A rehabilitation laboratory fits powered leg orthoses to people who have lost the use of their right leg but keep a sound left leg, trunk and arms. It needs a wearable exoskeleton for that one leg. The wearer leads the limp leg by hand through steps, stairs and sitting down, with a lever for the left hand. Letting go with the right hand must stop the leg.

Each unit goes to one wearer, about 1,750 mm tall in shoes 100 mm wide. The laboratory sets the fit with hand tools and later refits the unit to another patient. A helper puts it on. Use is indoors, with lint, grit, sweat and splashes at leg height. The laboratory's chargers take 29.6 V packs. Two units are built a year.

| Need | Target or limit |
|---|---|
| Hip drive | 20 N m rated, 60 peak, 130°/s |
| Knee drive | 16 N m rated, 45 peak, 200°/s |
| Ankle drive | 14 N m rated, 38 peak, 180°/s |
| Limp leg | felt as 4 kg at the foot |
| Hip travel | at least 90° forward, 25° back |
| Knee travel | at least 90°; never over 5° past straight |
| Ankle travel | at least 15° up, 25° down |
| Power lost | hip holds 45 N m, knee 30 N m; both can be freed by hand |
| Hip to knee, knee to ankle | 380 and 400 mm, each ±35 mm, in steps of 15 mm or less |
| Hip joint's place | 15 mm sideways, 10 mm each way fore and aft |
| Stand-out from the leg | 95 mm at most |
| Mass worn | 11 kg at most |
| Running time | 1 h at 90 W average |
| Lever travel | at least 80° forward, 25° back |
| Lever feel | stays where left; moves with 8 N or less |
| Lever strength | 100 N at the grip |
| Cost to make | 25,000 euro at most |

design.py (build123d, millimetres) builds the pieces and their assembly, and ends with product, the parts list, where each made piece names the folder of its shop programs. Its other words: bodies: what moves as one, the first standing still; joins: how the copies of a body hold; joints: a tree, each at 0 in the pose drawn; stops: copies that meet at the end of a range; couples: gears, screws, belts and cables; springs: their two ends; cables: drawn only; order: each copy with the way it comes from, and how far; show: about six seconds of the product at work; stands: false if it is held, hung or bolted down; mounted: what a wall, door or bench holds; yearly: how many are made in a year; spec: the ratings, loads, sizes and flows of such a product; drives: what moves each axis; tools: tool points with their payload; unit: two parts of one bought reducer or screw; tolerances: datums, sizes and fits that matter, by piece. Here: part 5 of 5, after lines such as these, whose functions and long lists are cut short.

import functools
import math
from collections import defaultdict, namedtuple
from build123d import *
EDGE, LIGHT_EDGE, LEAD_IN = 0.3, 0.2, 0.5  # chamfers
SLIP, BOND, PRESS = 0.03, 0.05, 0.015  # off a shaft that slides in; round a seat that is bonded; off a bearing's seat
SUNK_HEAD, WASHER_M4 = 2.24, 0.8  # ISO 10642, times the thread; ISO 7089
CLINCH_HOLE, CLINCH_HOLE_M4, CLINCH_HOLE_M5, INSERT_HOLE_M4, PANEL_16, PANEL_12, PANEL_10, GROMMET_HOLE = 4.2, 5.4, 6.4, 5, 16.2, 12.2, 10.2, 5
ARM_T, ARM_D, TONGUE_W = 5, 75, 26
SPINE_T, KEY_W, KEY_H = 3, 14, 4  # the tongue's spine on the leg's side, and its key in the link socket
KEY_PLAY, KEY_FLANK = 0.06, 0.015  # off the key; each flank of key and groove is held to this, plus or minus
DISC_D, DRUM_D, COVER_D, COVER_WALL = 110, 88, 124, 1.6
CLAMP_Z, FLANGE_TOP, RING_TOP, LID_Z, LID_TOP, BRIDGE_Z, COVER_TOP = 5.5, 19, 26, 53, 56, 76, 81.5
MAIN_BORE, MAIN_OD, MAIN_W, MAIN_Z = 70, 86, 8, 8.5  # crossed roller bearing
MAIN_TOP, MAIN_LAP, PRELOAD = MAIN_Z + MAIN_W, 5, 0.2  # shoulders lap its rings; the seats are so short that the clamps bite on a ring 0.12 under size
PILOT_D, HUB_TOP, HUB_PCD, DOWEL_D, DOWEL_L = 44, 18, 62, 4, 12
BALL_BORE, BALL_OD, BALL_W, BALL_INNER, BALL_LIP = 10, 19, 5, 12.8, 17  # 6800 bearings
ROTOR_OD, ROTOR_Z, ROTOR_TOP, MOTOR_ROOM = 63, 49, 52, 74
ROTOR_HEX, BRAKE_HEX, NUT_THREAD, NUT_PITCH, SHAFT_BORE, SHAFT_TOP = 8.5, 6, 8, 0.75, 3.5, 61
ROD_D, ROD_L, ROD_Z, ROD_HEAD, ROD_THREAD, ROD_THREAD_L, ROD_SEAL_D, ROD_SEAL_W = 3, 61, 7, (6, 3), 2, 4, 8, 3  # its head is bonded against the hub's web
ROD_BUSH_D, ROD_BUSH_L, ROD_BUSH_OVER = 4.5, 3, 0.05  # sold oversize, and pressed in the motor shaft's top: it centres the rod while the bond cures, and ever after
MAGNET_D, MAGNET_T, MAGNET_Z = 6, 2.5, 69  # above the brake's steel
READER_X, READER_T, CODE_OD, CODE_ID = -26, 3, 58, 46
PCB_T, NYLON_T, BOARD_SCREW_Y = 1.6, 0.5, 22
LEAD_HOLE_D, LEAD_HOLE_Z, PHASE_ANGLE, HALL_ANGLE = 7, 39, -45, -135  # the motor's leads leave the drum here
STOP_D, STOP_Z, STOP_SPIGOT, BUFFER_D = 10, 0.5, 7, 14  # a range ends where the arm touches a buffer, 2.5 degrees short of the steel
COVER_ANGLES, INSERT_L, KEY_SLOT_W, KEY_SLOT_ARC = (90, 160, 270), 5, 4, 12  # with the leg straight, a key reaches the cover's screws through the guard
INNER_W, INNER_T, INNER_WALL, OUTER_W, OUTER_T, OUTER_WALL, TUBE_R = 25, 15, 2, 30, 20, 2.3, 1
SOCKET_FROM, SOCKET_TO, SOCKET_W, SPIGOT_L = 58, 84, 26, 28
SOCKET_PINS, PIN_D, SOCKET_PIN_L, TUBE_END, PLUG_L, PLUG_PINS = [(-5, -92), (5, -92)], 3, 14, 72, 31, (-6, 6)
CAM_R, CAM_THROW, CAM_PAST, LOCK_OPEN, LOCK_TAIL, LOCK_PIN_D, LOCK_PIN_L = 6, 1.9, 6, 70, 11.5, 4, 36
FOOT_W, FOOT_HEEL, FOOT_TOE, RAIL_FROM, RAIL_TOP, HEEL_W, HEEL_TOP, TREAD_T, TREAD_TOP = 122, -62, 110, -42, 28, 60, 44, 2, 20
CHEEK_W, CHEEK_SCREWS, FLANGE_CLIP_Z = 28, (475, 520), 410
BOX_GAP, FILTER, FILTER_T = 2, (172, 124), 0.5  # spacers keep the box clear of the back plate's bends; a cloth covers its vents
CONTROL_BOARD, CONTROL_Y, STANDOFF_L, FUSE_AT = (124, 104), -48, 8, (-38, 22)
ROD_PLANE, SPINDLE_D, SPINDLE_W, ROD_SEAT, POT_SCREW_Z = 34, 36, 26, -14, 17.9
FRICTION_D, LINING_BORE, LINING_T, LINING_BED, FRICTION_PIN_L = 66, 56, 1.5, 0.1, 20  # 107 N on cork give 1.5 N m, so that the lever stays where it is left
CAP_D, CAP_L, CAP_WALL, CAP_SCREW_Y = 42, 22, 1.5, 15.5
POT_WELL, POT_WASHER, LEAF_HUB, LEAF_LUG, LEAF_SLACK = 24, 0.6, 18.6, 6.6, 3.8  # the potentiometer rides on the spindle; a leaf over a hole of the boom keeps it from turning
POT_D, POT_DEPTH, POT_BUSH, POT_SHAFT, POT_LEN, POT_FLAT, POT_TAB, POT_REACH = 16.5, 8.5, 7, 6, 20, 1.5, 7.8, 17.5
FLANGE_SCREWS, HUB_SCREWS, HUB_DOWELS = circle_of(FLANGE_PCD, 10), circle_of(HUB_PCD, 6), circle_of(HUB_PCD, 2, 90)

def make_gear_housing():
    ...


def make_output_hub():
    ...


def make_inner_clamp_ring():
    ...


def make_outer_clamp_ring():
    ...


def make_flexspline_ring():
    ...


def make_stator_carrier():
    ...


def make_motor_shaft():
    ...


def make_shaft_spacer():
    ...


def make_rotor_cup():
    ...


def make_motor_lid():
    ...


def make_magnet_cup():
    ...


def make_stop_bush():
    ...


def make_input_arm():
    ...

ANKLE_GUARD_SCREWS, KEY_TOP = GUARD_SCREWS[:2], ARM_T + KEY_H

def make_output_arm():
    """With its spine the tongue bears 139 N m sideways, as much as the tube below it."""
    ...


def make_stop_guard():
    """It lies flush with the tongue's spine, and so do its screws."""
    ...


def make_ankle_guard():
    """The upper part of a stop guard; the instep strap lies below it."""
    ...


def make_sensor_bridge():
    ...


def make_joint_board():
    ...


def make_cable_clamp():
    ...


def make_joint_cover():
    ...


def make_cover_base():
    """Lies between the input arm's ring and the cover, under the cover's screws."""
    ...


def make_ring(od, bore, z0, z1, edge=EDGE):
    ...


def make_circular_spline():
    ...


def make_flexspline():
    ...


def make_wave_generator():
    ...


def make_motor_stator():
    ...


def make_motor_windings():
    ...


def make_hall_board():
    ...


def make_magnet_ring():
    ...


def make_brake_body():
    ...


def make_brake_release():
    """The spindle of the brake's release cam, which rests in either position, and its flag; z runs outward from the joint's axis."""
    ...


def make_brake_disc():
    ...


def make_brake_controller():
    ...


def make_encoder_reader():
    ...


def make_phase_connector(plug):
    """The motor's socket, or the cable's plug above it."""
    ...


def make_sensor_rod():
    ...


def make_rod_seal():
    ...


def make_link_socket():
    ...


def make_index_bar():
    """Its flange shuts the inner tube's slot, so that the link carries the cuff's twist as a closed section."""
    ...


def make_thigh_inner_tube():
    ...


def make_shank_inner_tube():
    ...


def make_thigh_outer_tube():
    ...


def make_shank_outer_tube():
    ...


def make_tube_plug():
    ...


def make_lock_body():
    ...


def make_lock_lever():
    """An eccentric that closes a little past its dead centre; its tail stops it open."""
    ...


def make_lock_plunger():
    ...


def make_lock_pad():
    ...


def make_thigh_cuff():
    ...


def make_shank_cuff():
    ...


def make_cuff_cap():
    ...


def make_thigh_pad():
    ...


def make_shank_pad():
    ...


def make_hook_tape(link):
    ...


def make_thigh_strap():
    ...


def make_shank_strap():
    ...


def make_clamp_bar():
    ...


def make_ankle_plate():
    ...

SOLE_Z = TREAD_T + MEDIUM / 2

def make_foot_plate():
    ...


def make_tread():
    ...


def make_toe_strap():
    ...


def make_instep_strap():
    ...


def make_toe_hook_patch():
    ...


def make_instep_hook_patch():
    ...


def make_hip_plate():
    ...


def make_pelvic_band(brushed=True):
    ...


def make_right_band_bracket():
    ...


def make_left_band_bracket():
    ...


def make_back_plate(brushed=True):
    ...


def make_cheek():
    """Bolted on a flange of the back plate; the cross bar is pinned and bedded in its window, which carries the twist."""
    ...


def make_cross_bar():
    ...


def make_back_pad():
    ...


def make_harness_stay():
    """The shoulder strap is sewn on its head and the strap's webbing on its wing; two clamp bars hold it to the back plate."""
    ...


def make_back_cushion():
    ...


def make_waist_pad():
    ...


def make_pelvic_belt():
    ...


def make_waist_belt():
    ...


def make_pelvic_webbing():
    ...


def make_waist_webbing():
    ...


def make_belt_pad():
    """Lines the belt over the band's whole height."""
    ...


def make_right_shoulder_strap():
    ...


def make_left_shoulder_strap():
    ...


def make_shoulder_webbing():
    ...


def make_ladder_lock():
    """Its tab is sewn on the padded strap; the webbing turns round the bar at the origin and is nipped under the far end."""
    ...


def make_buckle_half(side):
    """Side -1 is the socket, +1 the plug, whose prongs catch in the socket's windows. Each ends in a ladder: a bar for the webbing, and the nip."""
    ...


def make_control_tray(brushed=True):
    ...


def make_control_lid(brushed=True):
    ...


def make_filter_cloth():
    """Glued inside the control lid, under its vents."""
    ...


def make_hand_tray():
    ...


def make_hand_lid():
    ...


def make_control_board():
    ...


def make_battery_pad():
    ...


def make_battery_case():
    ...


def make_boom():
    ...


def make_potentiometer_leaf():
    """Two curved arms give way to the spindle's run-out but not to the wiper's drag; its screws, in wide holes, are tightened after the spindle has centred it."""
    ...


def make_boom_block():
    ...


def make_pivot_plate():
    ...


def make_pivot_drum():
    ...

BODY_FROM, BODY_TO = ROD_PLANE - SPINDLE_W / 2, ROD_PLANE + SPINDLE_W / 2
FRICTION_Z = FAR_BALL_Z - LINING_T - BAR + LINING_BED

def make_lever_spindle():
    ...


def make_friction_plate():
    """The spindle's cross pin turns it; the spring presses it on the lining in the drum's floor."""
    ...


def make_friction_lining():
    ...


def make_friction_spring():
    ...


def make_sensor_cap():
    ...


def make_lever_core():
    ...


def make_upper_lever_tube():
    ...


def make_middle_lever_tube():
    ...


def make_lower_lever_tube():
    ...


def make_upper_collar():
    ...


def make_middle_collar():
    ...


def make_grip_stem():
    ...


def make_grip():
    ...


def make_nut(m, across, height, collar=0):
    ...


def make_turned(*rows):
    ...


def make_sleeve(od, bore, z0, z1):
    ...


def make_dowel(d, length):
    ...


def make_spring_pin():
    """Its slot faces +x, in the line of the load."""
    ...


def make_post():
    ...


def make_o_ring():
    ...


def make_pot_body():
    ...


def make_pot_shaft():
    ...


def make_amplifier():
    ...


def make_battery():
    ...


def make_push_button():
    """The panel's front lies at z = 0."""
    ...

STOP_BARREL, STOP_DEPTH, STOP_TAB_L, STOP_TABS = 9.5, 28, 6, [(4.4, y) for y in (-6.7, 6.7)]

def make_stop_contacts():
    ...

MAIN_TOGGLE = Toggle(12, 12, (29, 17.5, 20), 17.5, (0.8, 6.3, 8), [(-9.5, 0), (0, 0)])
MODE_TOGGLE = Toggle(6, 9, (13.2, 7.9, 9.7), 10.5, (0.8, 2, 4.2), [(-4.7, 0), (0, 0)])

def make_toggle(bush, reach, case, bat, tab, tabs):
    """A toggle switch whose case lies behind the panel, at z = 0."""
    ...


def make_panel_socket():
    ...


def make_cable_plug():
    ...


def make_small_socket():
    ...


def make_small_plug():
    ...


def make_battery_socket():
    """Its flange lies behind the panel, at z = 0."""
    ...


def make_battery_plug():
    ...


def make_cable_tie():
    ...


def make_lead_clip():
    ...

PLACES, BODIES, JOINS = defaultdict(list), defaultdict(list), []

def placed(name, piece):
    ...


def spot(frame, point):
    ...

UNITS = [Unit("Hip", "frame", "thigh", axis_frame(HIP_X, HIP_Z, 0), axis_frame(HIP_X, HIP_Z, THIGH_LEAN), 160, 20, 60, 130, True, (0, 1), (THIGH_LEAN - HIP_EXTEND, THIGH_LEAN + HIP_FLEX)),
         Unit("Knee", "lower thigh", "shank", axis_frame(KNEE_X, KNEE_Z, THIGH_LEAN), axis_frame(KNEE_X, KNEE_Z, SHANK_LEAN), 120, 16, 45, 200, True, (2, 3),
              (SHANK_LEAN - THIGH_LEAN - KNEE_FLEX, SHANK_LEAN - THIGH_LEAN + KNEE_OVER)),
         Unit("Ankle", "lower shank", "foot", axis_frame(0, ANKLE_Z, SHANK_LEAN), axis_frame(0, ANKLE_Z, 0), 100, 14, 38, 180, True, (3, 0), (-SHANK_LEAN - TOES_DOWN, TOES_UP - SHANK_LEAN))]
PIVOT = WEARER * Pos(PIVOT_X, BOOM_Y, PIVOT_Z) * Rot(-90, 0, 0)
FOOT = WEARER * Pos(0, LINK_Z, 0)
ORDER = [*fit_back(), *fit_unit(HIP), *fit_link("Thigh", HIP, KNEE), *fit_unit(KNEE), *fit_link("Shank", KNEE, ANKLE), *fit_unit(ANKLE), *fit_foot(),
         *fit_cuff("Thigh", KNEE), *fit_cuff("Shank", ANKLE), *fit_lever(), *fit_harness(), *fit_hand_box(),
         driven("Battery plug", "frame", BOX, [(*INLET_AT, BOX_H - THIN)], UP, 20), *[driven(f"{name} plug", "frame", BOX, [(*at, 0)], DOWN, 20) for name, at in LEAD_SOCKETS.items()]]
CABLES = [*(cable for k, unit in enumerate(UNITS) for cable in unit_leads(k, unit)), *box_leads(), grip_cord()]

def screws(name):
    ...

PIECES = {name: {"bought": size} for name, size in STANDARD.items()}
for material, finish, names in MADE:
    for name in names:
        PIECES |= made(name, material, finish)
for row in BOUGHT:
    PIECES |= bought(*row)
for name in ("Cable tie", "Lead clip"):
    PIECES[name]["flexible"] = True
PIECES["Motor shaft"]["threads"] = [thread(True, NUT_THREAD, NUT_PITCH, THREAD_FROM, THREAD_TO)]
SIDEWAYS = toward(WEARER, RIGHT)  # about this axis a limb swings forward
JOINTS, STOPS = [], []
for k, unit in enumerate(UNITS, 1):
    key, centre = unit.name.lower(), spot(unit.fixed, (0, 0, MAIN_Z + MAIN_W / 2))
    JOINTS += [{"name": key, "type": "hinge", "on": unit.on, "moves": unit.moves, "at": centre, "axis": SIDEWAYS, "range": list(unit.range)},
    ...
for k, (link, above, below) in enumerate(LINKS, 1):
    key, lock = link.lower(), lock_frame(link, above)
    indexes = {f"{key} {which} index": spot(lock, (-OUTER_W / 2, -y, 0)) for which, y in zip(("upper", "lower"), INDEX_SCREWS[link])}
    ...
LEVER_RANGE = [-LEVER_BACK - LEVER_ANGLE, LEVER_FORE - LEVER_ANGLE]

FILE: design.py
JOINTS.append({"name": "lever", "type": "hinge", "on": "frame", "moves": "lever", "at": spot(PIVOT, (0, 0, ROD_PLANE)), "axis": SIDEWAYS, "range": LEVER_RANGE, "holds_by": ["Friction lining-1", "Friction plate-1"]})
STOPS += [{"joint": "lever", "at": end, "between": ["Upper lever tube-1", "Pivot drum-1"]} for end in LEVER_RANGE]


def key_flanks(width):
    return [{"at": [side * width / 2, -(SOCKET_FROM + SOCKET_TO) / 2, KEY_TOP - KEY_H / 2], "place": KEY_FLANK} for side in (-1, 1)]


# The flanks that carry the joint's torque are finish-milled from one zero, in one set-up.
TOLERANCES = {"Output arm": {"datums": [[0, -DISC_D / 2, ARM_T], [0, PILOT_D / 2, ARM_T / 2], [*HUB_DOWELS[0], ARM_T / 2]], "features": key_flanks(KEY_W - KEY_PLAY)},
              "Link socket": {"features": key_flanks(KEY_W)}}

if __name__ == "__main__":
    assembly = Compound(children=[
        *placed("Back plate", make_back_plate()),  # Back plate
        *placed("Gear housing", make_gear_housing()),  # Gear housing
        *placed("Output hub", make_output_hub()),  # Output hub
        *placed("Inner clamp ring", make_inner_clamp_ring()),  # Inner clamp ring
        *placed("Outer clamp ring", make_outer_clamp_ring()),  # Outer clamp ring
        *placed("Flexspline ring", make_flexspline_ring()),  # Flexspline ring
        *placed("Stator carrier", make_stator_carrier()),  # Stator carrier
        *placed("Motor shaft", make_motor_shaft()),  # Motor shaft
        *placed("Shaft spacer", make_shaft_spacer()),  # Shaft spacer
        *placed("Rotor cup", make_rotor_cup()),  # Rotor cup
        *placed("Motor lid", make_motor_lid()),  # Motor lid
        *placed("Magnet cup", make_magnet_cup()),  # Magnet cup
        *placed("Stop bush", make_stop_bush()),  # Stop bush
        *placed("Input arm", make_input_arm()),  # Input arm
        *placed("Output arm", make_output_arm()),  # Output arm
        *placed("Stop guard", make_stop_guard()),  # Stop guard
        *placed("Ankle guard", make_ankle_guard()),  # Ankle guard
        *placed("Sensor bridge", make_sensor_bridge()),  # Sensor bridge
        *placed("Joint board", make_joint_board()),  # Joint board
        *placed("Cable clamp", make_cable_clamp()),  # Cable clamp
        *placed("Joint cover", make_joint_cover()),  # Joint cover
        *placed("Cover base", make_cover_base()),  # Cover base
        *placed("Index bar", make_index_bar()),  # Index bar
        *placed("Link socket", make_link_socket()),  # Link socket
        *placed("Thigh inner tube", make_thigh_inner_tube()),  # Thigh inner tube
        *placed("Shank inner tube", make_shank_inner_tube()),  # Shank inner tube
        *placed("Thigh outer tube", make_thigh_outer_tube()),  # Thigh outer tube
        *placed("Shank outer tube", make_shank_outer_tube()),  # Shank outer tube
        *placed("Tube plug", make_tube_plug()),  # Tube plug
        *placed("Lock body", make_lock_body()),  # Lock body
        *placed("Lock lever", make_lock_lever()),  # Lock lever
        *placed("Lock plunger", make_lock_plunger()),  # Lock plunger
        *placed("Lock pad", make_lock_pad()),  # Lock pad
        *placed("Thigh cuff", make_thigh_cuff()),  # Thigh cuff
        *placed("Shank cuff", make_shank_cuff()),  # Shank cuff
        *placed("Cuff cap", make_cuff_cap()),  # Cuff cap
        *placed("Thigh pad", make_thigh_pad()),  # Thigh pad
        *placed("Shank pad", make_shank_pad()),  # Shank pad
        *placed("Thigh strap", make_thigh_strap()),  # Thigh strap

        *placed("Shank strap", make_shank_strap()),  # Shank strap
        *placed("Ankle plate", make_ankle_plate()),  # Ankle plate
        *placed("Foot plate", make_foot_plate()),  # Foot plate
        *placed("Tread", make_tread()),  # Tread
        *placed("Toe strap", make_toe_strap()),  # Toe strap
        *placed("Instep strap", make_instep_strap()),  # Instep strap
        *placed("Toe hook patch", make_toe_hook_patch()),  # Toe hook patch
        *placed("Instep hook patch", make_instep_hook_patch()),  # Instep hook patch
        *placed("Right band bracket", make_right_band_bracket()),  # Right band bracket
        *placed("Left band bracket", make_left_band_bracket()),  # Left band bracket
        *placed("Hip plate", make_hip_plate()),  # Hip plate
        *placed("Pelvic band", make_pelvic_band()),  # Pelvic band
        *placed("Cheek", make_cheek()),  # Cheek
        *placed("Cross bar", make_cross_bar()),  # Cross bar
        *placed("Boom block", make_boom_block()),  # Boom block
        *placed("Back pad", make_back_pad()),  # Back pad
        *placed("Pelvic belt", make_pelvic_belt()),  # Pelvic belt
        *placed("Waist belt", make_waist_belt()),  # Waist belt
        *placed("Pelvic webbing", make_pelvic_webbing()),  # Pelvic webbing
        *placed("Waist webbing", make_waist_webbing()),  # Waist webbing
        *placed("Waist pad", make_waist_pad()),  # Waist pad
        *placed("Harness stay", make_harness_stay()),  # Harness stay
        *placed("Right shoulder strap", make_right_shoulder_strap()),  # Right shoulder strap
        *placed("Left shoulder strap", make_left_shoulder_strap()),  # Left shoulder strap
        *placed("Shoulder webbing", make_shoulder_webbing()),  # Shoulder webbing
        *placed("Belt pad", make_belt_pad()),  # Belt pad
        *placed("Back cushion", make_back_cushion()),  # Back cushion
        *placed("Clamp bar", make_clamp_bar()),  # Clamp bar
        *placed("Control tray", make_control_tray()),  # Control tray
        *placed("Control lid", make_control_lid()),  # Control lid
        *placed("Filter cloth", make_filter_cloth()),  # Filter cloth
        *placed("Control board", make_control_board()),  # Control board
        *placed("Battery pad", make_battery_pad()),  # Battery pad
        *placed("Battery case", make_battery_case()),  # Battery case
        *placed("Hand tray", make_hand_tray()),  # Hand tray
        *placed("Hand lid", make_hand_lid()),  # Hand lid
        *placed("Boom", make_boom()),  # Boom
        *placed("Potentiometer leaf", make_potentiometer_leaf()),  # Potentiometer leaf
        *placed("Pivot plate", make_pivot_plate()),  # Pivot plate
        *placed("Pivot drum", make_pivot_drum()),  # Pivot drum
        *placed("Lever spindle", make_lever_spindle()),  # Lever spindle
        *placed("Friction plate", make_friction_plate()),  # Friction plate
        *placed("Friction lining", make_friction_lining()),  # Friction lining
        *placed("Friction spring", make_friction_spring()),  # Friction spring
        *placed("Sensor cap", make_sensor_cap()),  # Sensor cap
        *placed("Upper lever tube", make_upper_lever_tube()),  # Upper lever tube
        *placed("Middle lever tube", make_middle_lever_tube()),  # Middle lever tube
        *placed("Lower lever tube", make_lower_lever_tube()),  # Lower lever tube
        *placed("Lever core", make_lever_core()),  # Lever core
        *placed("Upper collar", make_upper_collar()),  # Upper collar
        *placed("Middle collar", make_middle_collar()),  # Middle collar
        *placed("Grip stem", make_grip_stem()),  # Grip stem
        *placed("Grip", make_grip()),  # Grip
        *placed("Hip circular spline", make_circular_spline()),  # Hip circular spline
        *placed("Hip flexspline", make_flexspline()),  # Hip flexspline
        *placed("Hip wave generator", make_wave_generator()),  # Hip wave generator
        *placed("Knee circular spline", make_circular_spline()),  # Knee circular spline
        *placed("Knee flexspline", make_flexspline()),  # Knee flexspline
        *placed("Knee wave generator", make_wave_generator()),  # Knee wave generator
        *placed("Ankle circular spline", make_circular_spline()),  # Ankle circular spline
        *placed("Ankle flexspline", make_flexspline()),  # Ankle flexspline
        *placed("Ankle wave generator", make_wave_generator()),  # Ankle wave generator
        *placed("Output bearing outer ring", make_ring(MAIN_OD, MAIN_OD - 7.8, MAIN_Z, MAIN_TOP)),  # Output bearing outer ring
        *placed("Output bearing inner ring", make_ring(MAIN_BORE + 7.8, MAIN_BORE, MAIN_Z, MAIN_TOP)),  # Output bearing inner ring
        *placed("Shaft bearing outer ring", make_ring(BALL_OD, BALL_INNER + 0.3, 0, BALL_W)),  # Shaft bearing outer ring
        *placed("Shaft bearing inner ring", make_ring(BALL_INNER + 0.1, BALL_BORE, 0, BALL_W)),  # Shaft bearing inner ring
        *placed("Hip motor stator", make_motor_stator()),  # Hip motor stator
        *placed("Hip motor windings", make_motor_windings()),  # Hip motor windings
        *placed("Hip Hall board", make_hall_board()),  # Hip Hall board
        *placed("Hip motor magnet ring", make_magnet_ring()),  # Hip motor magnet ring
        *placed("Knee motor stator", make_motor_stator()),  # Knee motor stator
        *placed("Knee motor windings", make_motor_windings()),  # Knee motor windings
        *placed("Knee Hall board", make_hall_board()),  # Knee Hall board
        *placed("Knee motor magnet ring", make_magnet_ring()),  # Knee motor magnet ring
        *placed("Ankle motor stator", make_motor_stator()),  # Ankle motor stator
        *placed("Ankle motor windings", make_motor_windings()),  # Ankle motor windings
        *placed("Ankle Hall board", make_hall_board()),  # Ankle Hall board
        *placed("Ankle motor magnet ring", make_magnet_ring()),  # Ankle motor magnet ring
        *placed("Brake body", make_brake_body()),  # Brake body
        *placed("Brake disc", make_brake_disc()),  # Brake disc
        *placed("Brake release", make_brake_release()),  # Brake release
        *placed("Brake controller", make_brake_controller()),  # Brake controller
        *placed("Encoder reader", make_encoder_reader()),  # Encoder reader
        *placed("Code ring", make_sleeve(CODE_OD, CODE_ID, ROTOR_TOP, ROTOR_TOP + 0.3)),  # Code ring
        *placed("Bridge post", make_post()),  # Bridge post
        *placed("Gear O-ring", make_o_ring()),  # Gear O-ring
        *placed("Rotor nut", make_nut(NUT_THREAD, 13, 4)),  # Rotor nut
        *placed("Sensor magnet", make_turned((0, 0), (MAGNET_D, 0, 0.15), (MAGNET_D, MAGNET_T, 0.15), (0, MAGNET_T))),  # Sensor magnet
        *placed("Hub dowel", make_dowel(DOWEL_D, DOWEL_L)),  # Hub dowel
        *placed("Sensor rod", make_sensor_rod()),  # Sensor rod
        *placed("Rod bush", make_ring(ROD_BUSH_D + ROD_BUSH_OVER, ROD_D + 0.04, 0, ROD_BUSH_L, 0.2)),  # Rod bush
        *placed("Flexspline dowel", make_dowel(DOWEL_D, DOWEL_L)),  # Flexspline dowel
        *placed("Rod seal", make_rod_seal()),  # Rod seal
        *placed("Stop buffer", make_ring(BUFFER_D, STOP_D + BOND, STOP_Z, CLAMP_Z)),  # Stop buffer
        *placed("Phase socket", make_phase_connector(plug=False)),  # Phase socket
        *placed("Phase plug", make_phase_connector(plug=True)),  # Phase plug
        *placed("Fork pin", make_spring_pin()),  # Fork pin
        *placed("Socket pin", make_dowel(PIN_D, SOCKET_PIN_L)),  # Socket pin
        *placed("Plug pin", make_dowel(PIN_D, OUTER_T)),  # Plug pin
        *placed("Cheek pin", make_dowel(PIN_D, CHEEK_W)),  # Cheek pin
        *placed("Friction pin", make_dowel(PIN_D, FRICTION_PIN_L)),  # Friction pin
        *placed("Lock pin", make_dowel(LOCK_PIN_D, LOCK_PIN_L)),  # Lock pin
        *placed("Board washer", make_sleeve(7, 3.2, 0, NYLON_T)),  # Board washer
        *placed("Harness washer", make_sleeve(9, 4.3, 0, WASHER_M4)),  # Harness washer
        *placed("Box spacer", make_sleeve(7, 3.2, 0, BOX_GAP)),  # Box spacer
        *placed("Cover insert", make_sleeve(4, 3, -INSERT_L, 0)),  # Cover insert
        *placed("Cuff insert", make_sleeve(INSERT_HOLE_M4, 4, -6, 0)),  # Cuff insert
        *placed("Lock insert", make_sleeve(INSERT_HOLE_M4, 4, -6, 0)),  # Lock insert
        *placed("Lock nut", make_nut(5, 8, 4.7, 1.5)),  # Lock nut
        *placed("Clinch nut", make_turned((3, -0.9), (CLINCH_HOLE, -0.9), (CLINCH_HOLE, 0), (6.3, 0), (6.3, 1.5), (3, 1.5))),  # Clinch nut
        *placed("Large clinch nut", make_turned((4, -0.9), (CLINCH_HOLE_M4, -0.9), (CLINCH_HOLE_M4, 0), (7.9, 0), (7.9, 2), (4, 2))),  # Large clinch nut
        *placed("Flange nut", make_turned((5, -0.9), (CLINCH_HOLE_M5, -0.9), (CLINCH_HOLE_M5, 0), (8.7, 0), (8.7, 2), (5, 2))),  # Flange nut
        *placed("Board standoff", make_sleeve(CLINCH_HOLE, 3, 0, STANDOFF_L)),  # Board standoff
        *placed("Thigh hook tape", make_hook_tape("Thigh")),  # Thigh hook tape
        *placed("Shank hook tape", make_hook_tape("Shank")),  # Shank hook tape
        *placed("Buckle socket", make_buckle_half(-1)),  # Buckle socket
        *placed("Buckle plug", make_buckle_half(1)),  # Buckle plug
        *placed("Ladder lock", make_ladder_lock()),  # Ladder lock
        *placed("Servo amplifier", make_amplifier()),  # Servo amplifier
        *placed("Battery", make_battery()),  # Battery
        *placed("Hip power socket", make_panel_socket()),  # Hip power socket
        *placed("Hip signal socket", make_panel_socket()),  # Hip signal socket
        *placed("Knee power socket", make_panel_socket()),  # Knee power socket
        *placed("Knee signal socket", make_panel_socket()),  # Knee signal socket
        *placed("Ankle power socket", make_panel_socket()),  # Ankle power socket
        *placed("Ankle signal socket", make_panel_socket()),  # Ankle signal socket
        *placed("Hip power plug", make_cable_plug()),  # Hip power plug
        *placed("Hip signal plug", make_cable_plug()),  # Hip signal plug
        *placed("Knee power plug", make_cable_plug()),  # Knee power plug
        *placed("Knee signal plug", make_cable_plug()),  # Knee signal plug
        *placed("Ankle power plug", make_cable_plug()),  # Ankle power plug
        *placed("Ankle signal plug", make_cable_plug()),  # Ankle signal plug
        *placed("Hand socket", make_small_socket()),  # Hand socket
        *placed("Lever socket", make_small_socket()),  # Lever socket
        *placed("Hand plug", make_small_plug()),  # Hand plug
        *placed("Lever plug", make_small_plug()),  # Lever plug
        *placed("Small socket nut", make_nut(10, 12, 2.5)),  # Small socket nut
        *placed("Socket nut", make_nut(16, 19, 3)),  # Socket nut
        *placed("Emergency stop", make_turned((0, -STOP_BARREL), (16, -STOP_BARREL), (16, 0), (20, 0), (20, 5, 1), (13, 5), (13, 13), (30, 13, 1), (30, 27, 5), (0, 27))),  # Emergency stop
        *placed("Emergency stop contacts", make_stop_contacts()),  # Emergency stop contacts
        *placed("Emergency stop nut", make_sleeve(20, 16, 0, 4)),  # Emergency stop nut
        *placed("Main switch", make_toggle(*MAIN_TOGGLE)),  # Main switch
        *placed("Main switch nut", make_nut(12, 14, 2.5)),  # Main switch nut
        *placed("Push button", make_push_button()),  # Push button
        *placed("Button nut", make_nut(12, 14, 3)),  # Button nut
        *placed("Mode switch", make_toggle(*MODE_TOGGLE)),  # Mode switch
        *placed("Mode switch nut", make_nut(6, 8, 2)),  # Mode switch nut
        *placed("Cable gland", make_turned((4, -7), (12, -7), (12, 0), (16.5, 0), (16.5, 5), (12.4, 5), (12.4, 7), (16.5, 7), (16.5, 21, 3), (4, 21))),  # Cable gland
        *placed("Gland nut", make_nut(12, 18, 5)),  # Gland nut
        *placed("Lead bush", make_turned((5.6, -2.8), (LEAD_HOLE_D, -2.8, 0.2), (LEAD_HOLE_D, 0), (7.8, 0), (7.8, 0.8), (5.6, 0.8, EDGE))),  # Lead bush
        *placed("Grommet", make_turned((3, 1.5), (8, 1.5, 0.6), (8, 0), (GROMMET_HOLE, 0), (GROMMET_HOLE, -CAP_WALL), (8, -CAP_WALL), (8, -3, 0.6), (3, -3))),  # Grommet
        *placed("Cable tie", make_cable_tie()),  # Cable tie
        *placed("Lead clip", make_lead_clip()),  # Lead clip
        *placed("Battery socket", make_battery_socket()),  # Battery socket
        *placed("Battery plug", make_battery_plug()),  # Battery plug
        *placed("Potentiometer body", make_pot_body()),  # Potentiometer body
        *placed("Potentiometer shaft", make_pot_shaft()),  # Potentiometer shaft
        *placed("Potentiometer washer", make_sleeve(12, POT_BUSH + 0.2, 0, POT_WASHER)),  # Potentiometer washer
        *placed("Potentiometer nut", make_nut(POT_BUSH, 10, 2.5)),  # Potentiometer nut
        *screws("Flange screw"),  # Flange screw
        *screws("Hub screw"),  # Hub screw
        *screws("Stop screw"),  # Stop screw
        *screws("Flexspline screw"),  # Flexspline screw
        *screws("Wave generator screw"),  # Wave generator screw
        *screws("Spline screw"),  # Spline screw
        *screws("Lid screw"),  # Lid screw
        *screws("Reader screw"),  # Reader screw
        *screws("Clamp screw"),  # Clamp screw
        *screws("Brake screw"),  # Brake screw
        *screws("Brake controller screw"),  # Brake controller screw
        *screws("Board screw"),  # Board screw
        *screws("Bridge screw"),  # Bridge screw
        *screws("Cover screw"),  # Cover screw
        *screws("Fork screw"),  # Fork screw
        *screws("Socket screw"),  # Socket screw
        *screws("Travel screw"),  # Travel screw
        *screws("Cuff screw"),  # Cuff screw
        *screws("Foot screw"),  # Foot screw
        *screws("Strap screw"),  # Strap screw
        *screws("Box screw"),  # Box screw
        *screws("Band screw"),  # Band screw
        *screws("Amplifier screw"),  # Amplifier screw
        *screws("Control board screw"),  # Control board screw
        *screws("Case screw"),  # Case screw
        *screws("Cheek screw"),  # Cheek screw
        *screws("Boom screw"),  # Boom screw
        *screws("Hip plate screw"),  # Hip plate screw
        *screws("Harness screw"),  # Harness screw
        *screws("Waist screw"),  # Waist screw
        *screws("Bracket screw"),  # Bracket screw
        *screws("Tray screw"),  # Tray screw
        *screws("Leaf screw"),  # Leaf screw
        *screws("Sensor cap screw"),  # Sensor cap screw
        *screws("Pivot screw"),  # Pivot screw
        *screws("Potentiometer screw"),  # Potentiometer screw
        *screws("Upper collar screw"),  # Upper collar screw
        *screws("Middle collar screw"),  # Middle collar screw
        *screws("Tension screw"),  # Tension screw
        *screws("Clip screw"),  # Clip screw
        *screws("Guard screw"),  # Guard screw
        *screws("Grip screw"),  # Grip screw
        *screws("Drum screw"),  # Drum screw
        *screws("Spine screw"),  # Spine screw
        *screws("Index screw"),  # Index screw
    ])

product = {
    "name": "Lever-guided powered leg orthosis",
    "yearly": 2,
    "pieces": PIECES,
    "bodies": dict(BODIES),
    "joins": JOINS,
    "joints": JOINTS,
    "stops": STOPS,
    "springs": [{"copy": "Friction spring-1", "from": ["lever", spot(PIVOT, (0, 0, BODY_TO))], "to": ["lever", spot(PIVOT, (0, 0, FRICTION_Z))]}],
    "couples": [{"follows": f"{unit.name.lower()} rotor", "drive": unit.name.lower(), "ratio": -unit.ratio, "between": [f"{unit.name} wave generator-1", f"{unit.name} flexspline-1"], "unit": True} for unit in UNITS],
    "drives": [{"joint": unit.name.lower(), "by": [f"{unit.name} motor stator-1", f"{unit.name} motor magnet ring-1"], "rated": unit.rated, "peak": unit.peak, "speed": unit.speed, "brake": unit.brake} for unit in UNITS],
    "tools": [{"on": "Foot plate-1", "at": spot(FOOT, (30, FOOT_W / 2, SOLE_Z)), "payload_kg": 4}],  # the wearer's limp leg, as felt at the foot
    "cables": CABLES,
    "order": ORDER,
    "tolerances": TOLERANCES,
    "stands": False,
    "mounted": ["Back plate-1", "Hand tray-1"],  # nothing is bolted down: the wearer's back carries the plate, and the right hand the wired box
    "show": [{"move": {"lever": 25, "hip": 45, "knee": -70, "ankle": 10}, "seconds": 1.2}, {"move": {"lever": 55, "hip": 80, "knee": -90, "ankle": 12}, "seconds": 1},
             {"move": {"lever": 35, "hip": 34, "knee": -6, "ankle": -10}, "seconds": 1.2}, {"move": {"lever": -35, "hip": -18, "knee": -42, "ankle": -28}, "seconds": 1.6},
             {"move": {"lever": 0, "hip": 0, "knee": 0, "ankle": 0}, "seconds": 1}],
    "spec": {"grams": 10200, "volts": 29.6, "watts": 90, "run_hours": 1,
             "loads": [*({"joint": unit.name.lower(), "newton_metres": unit.peak} for unit in UNITS), {"joint": "lever", "newtons": 100}]},
}
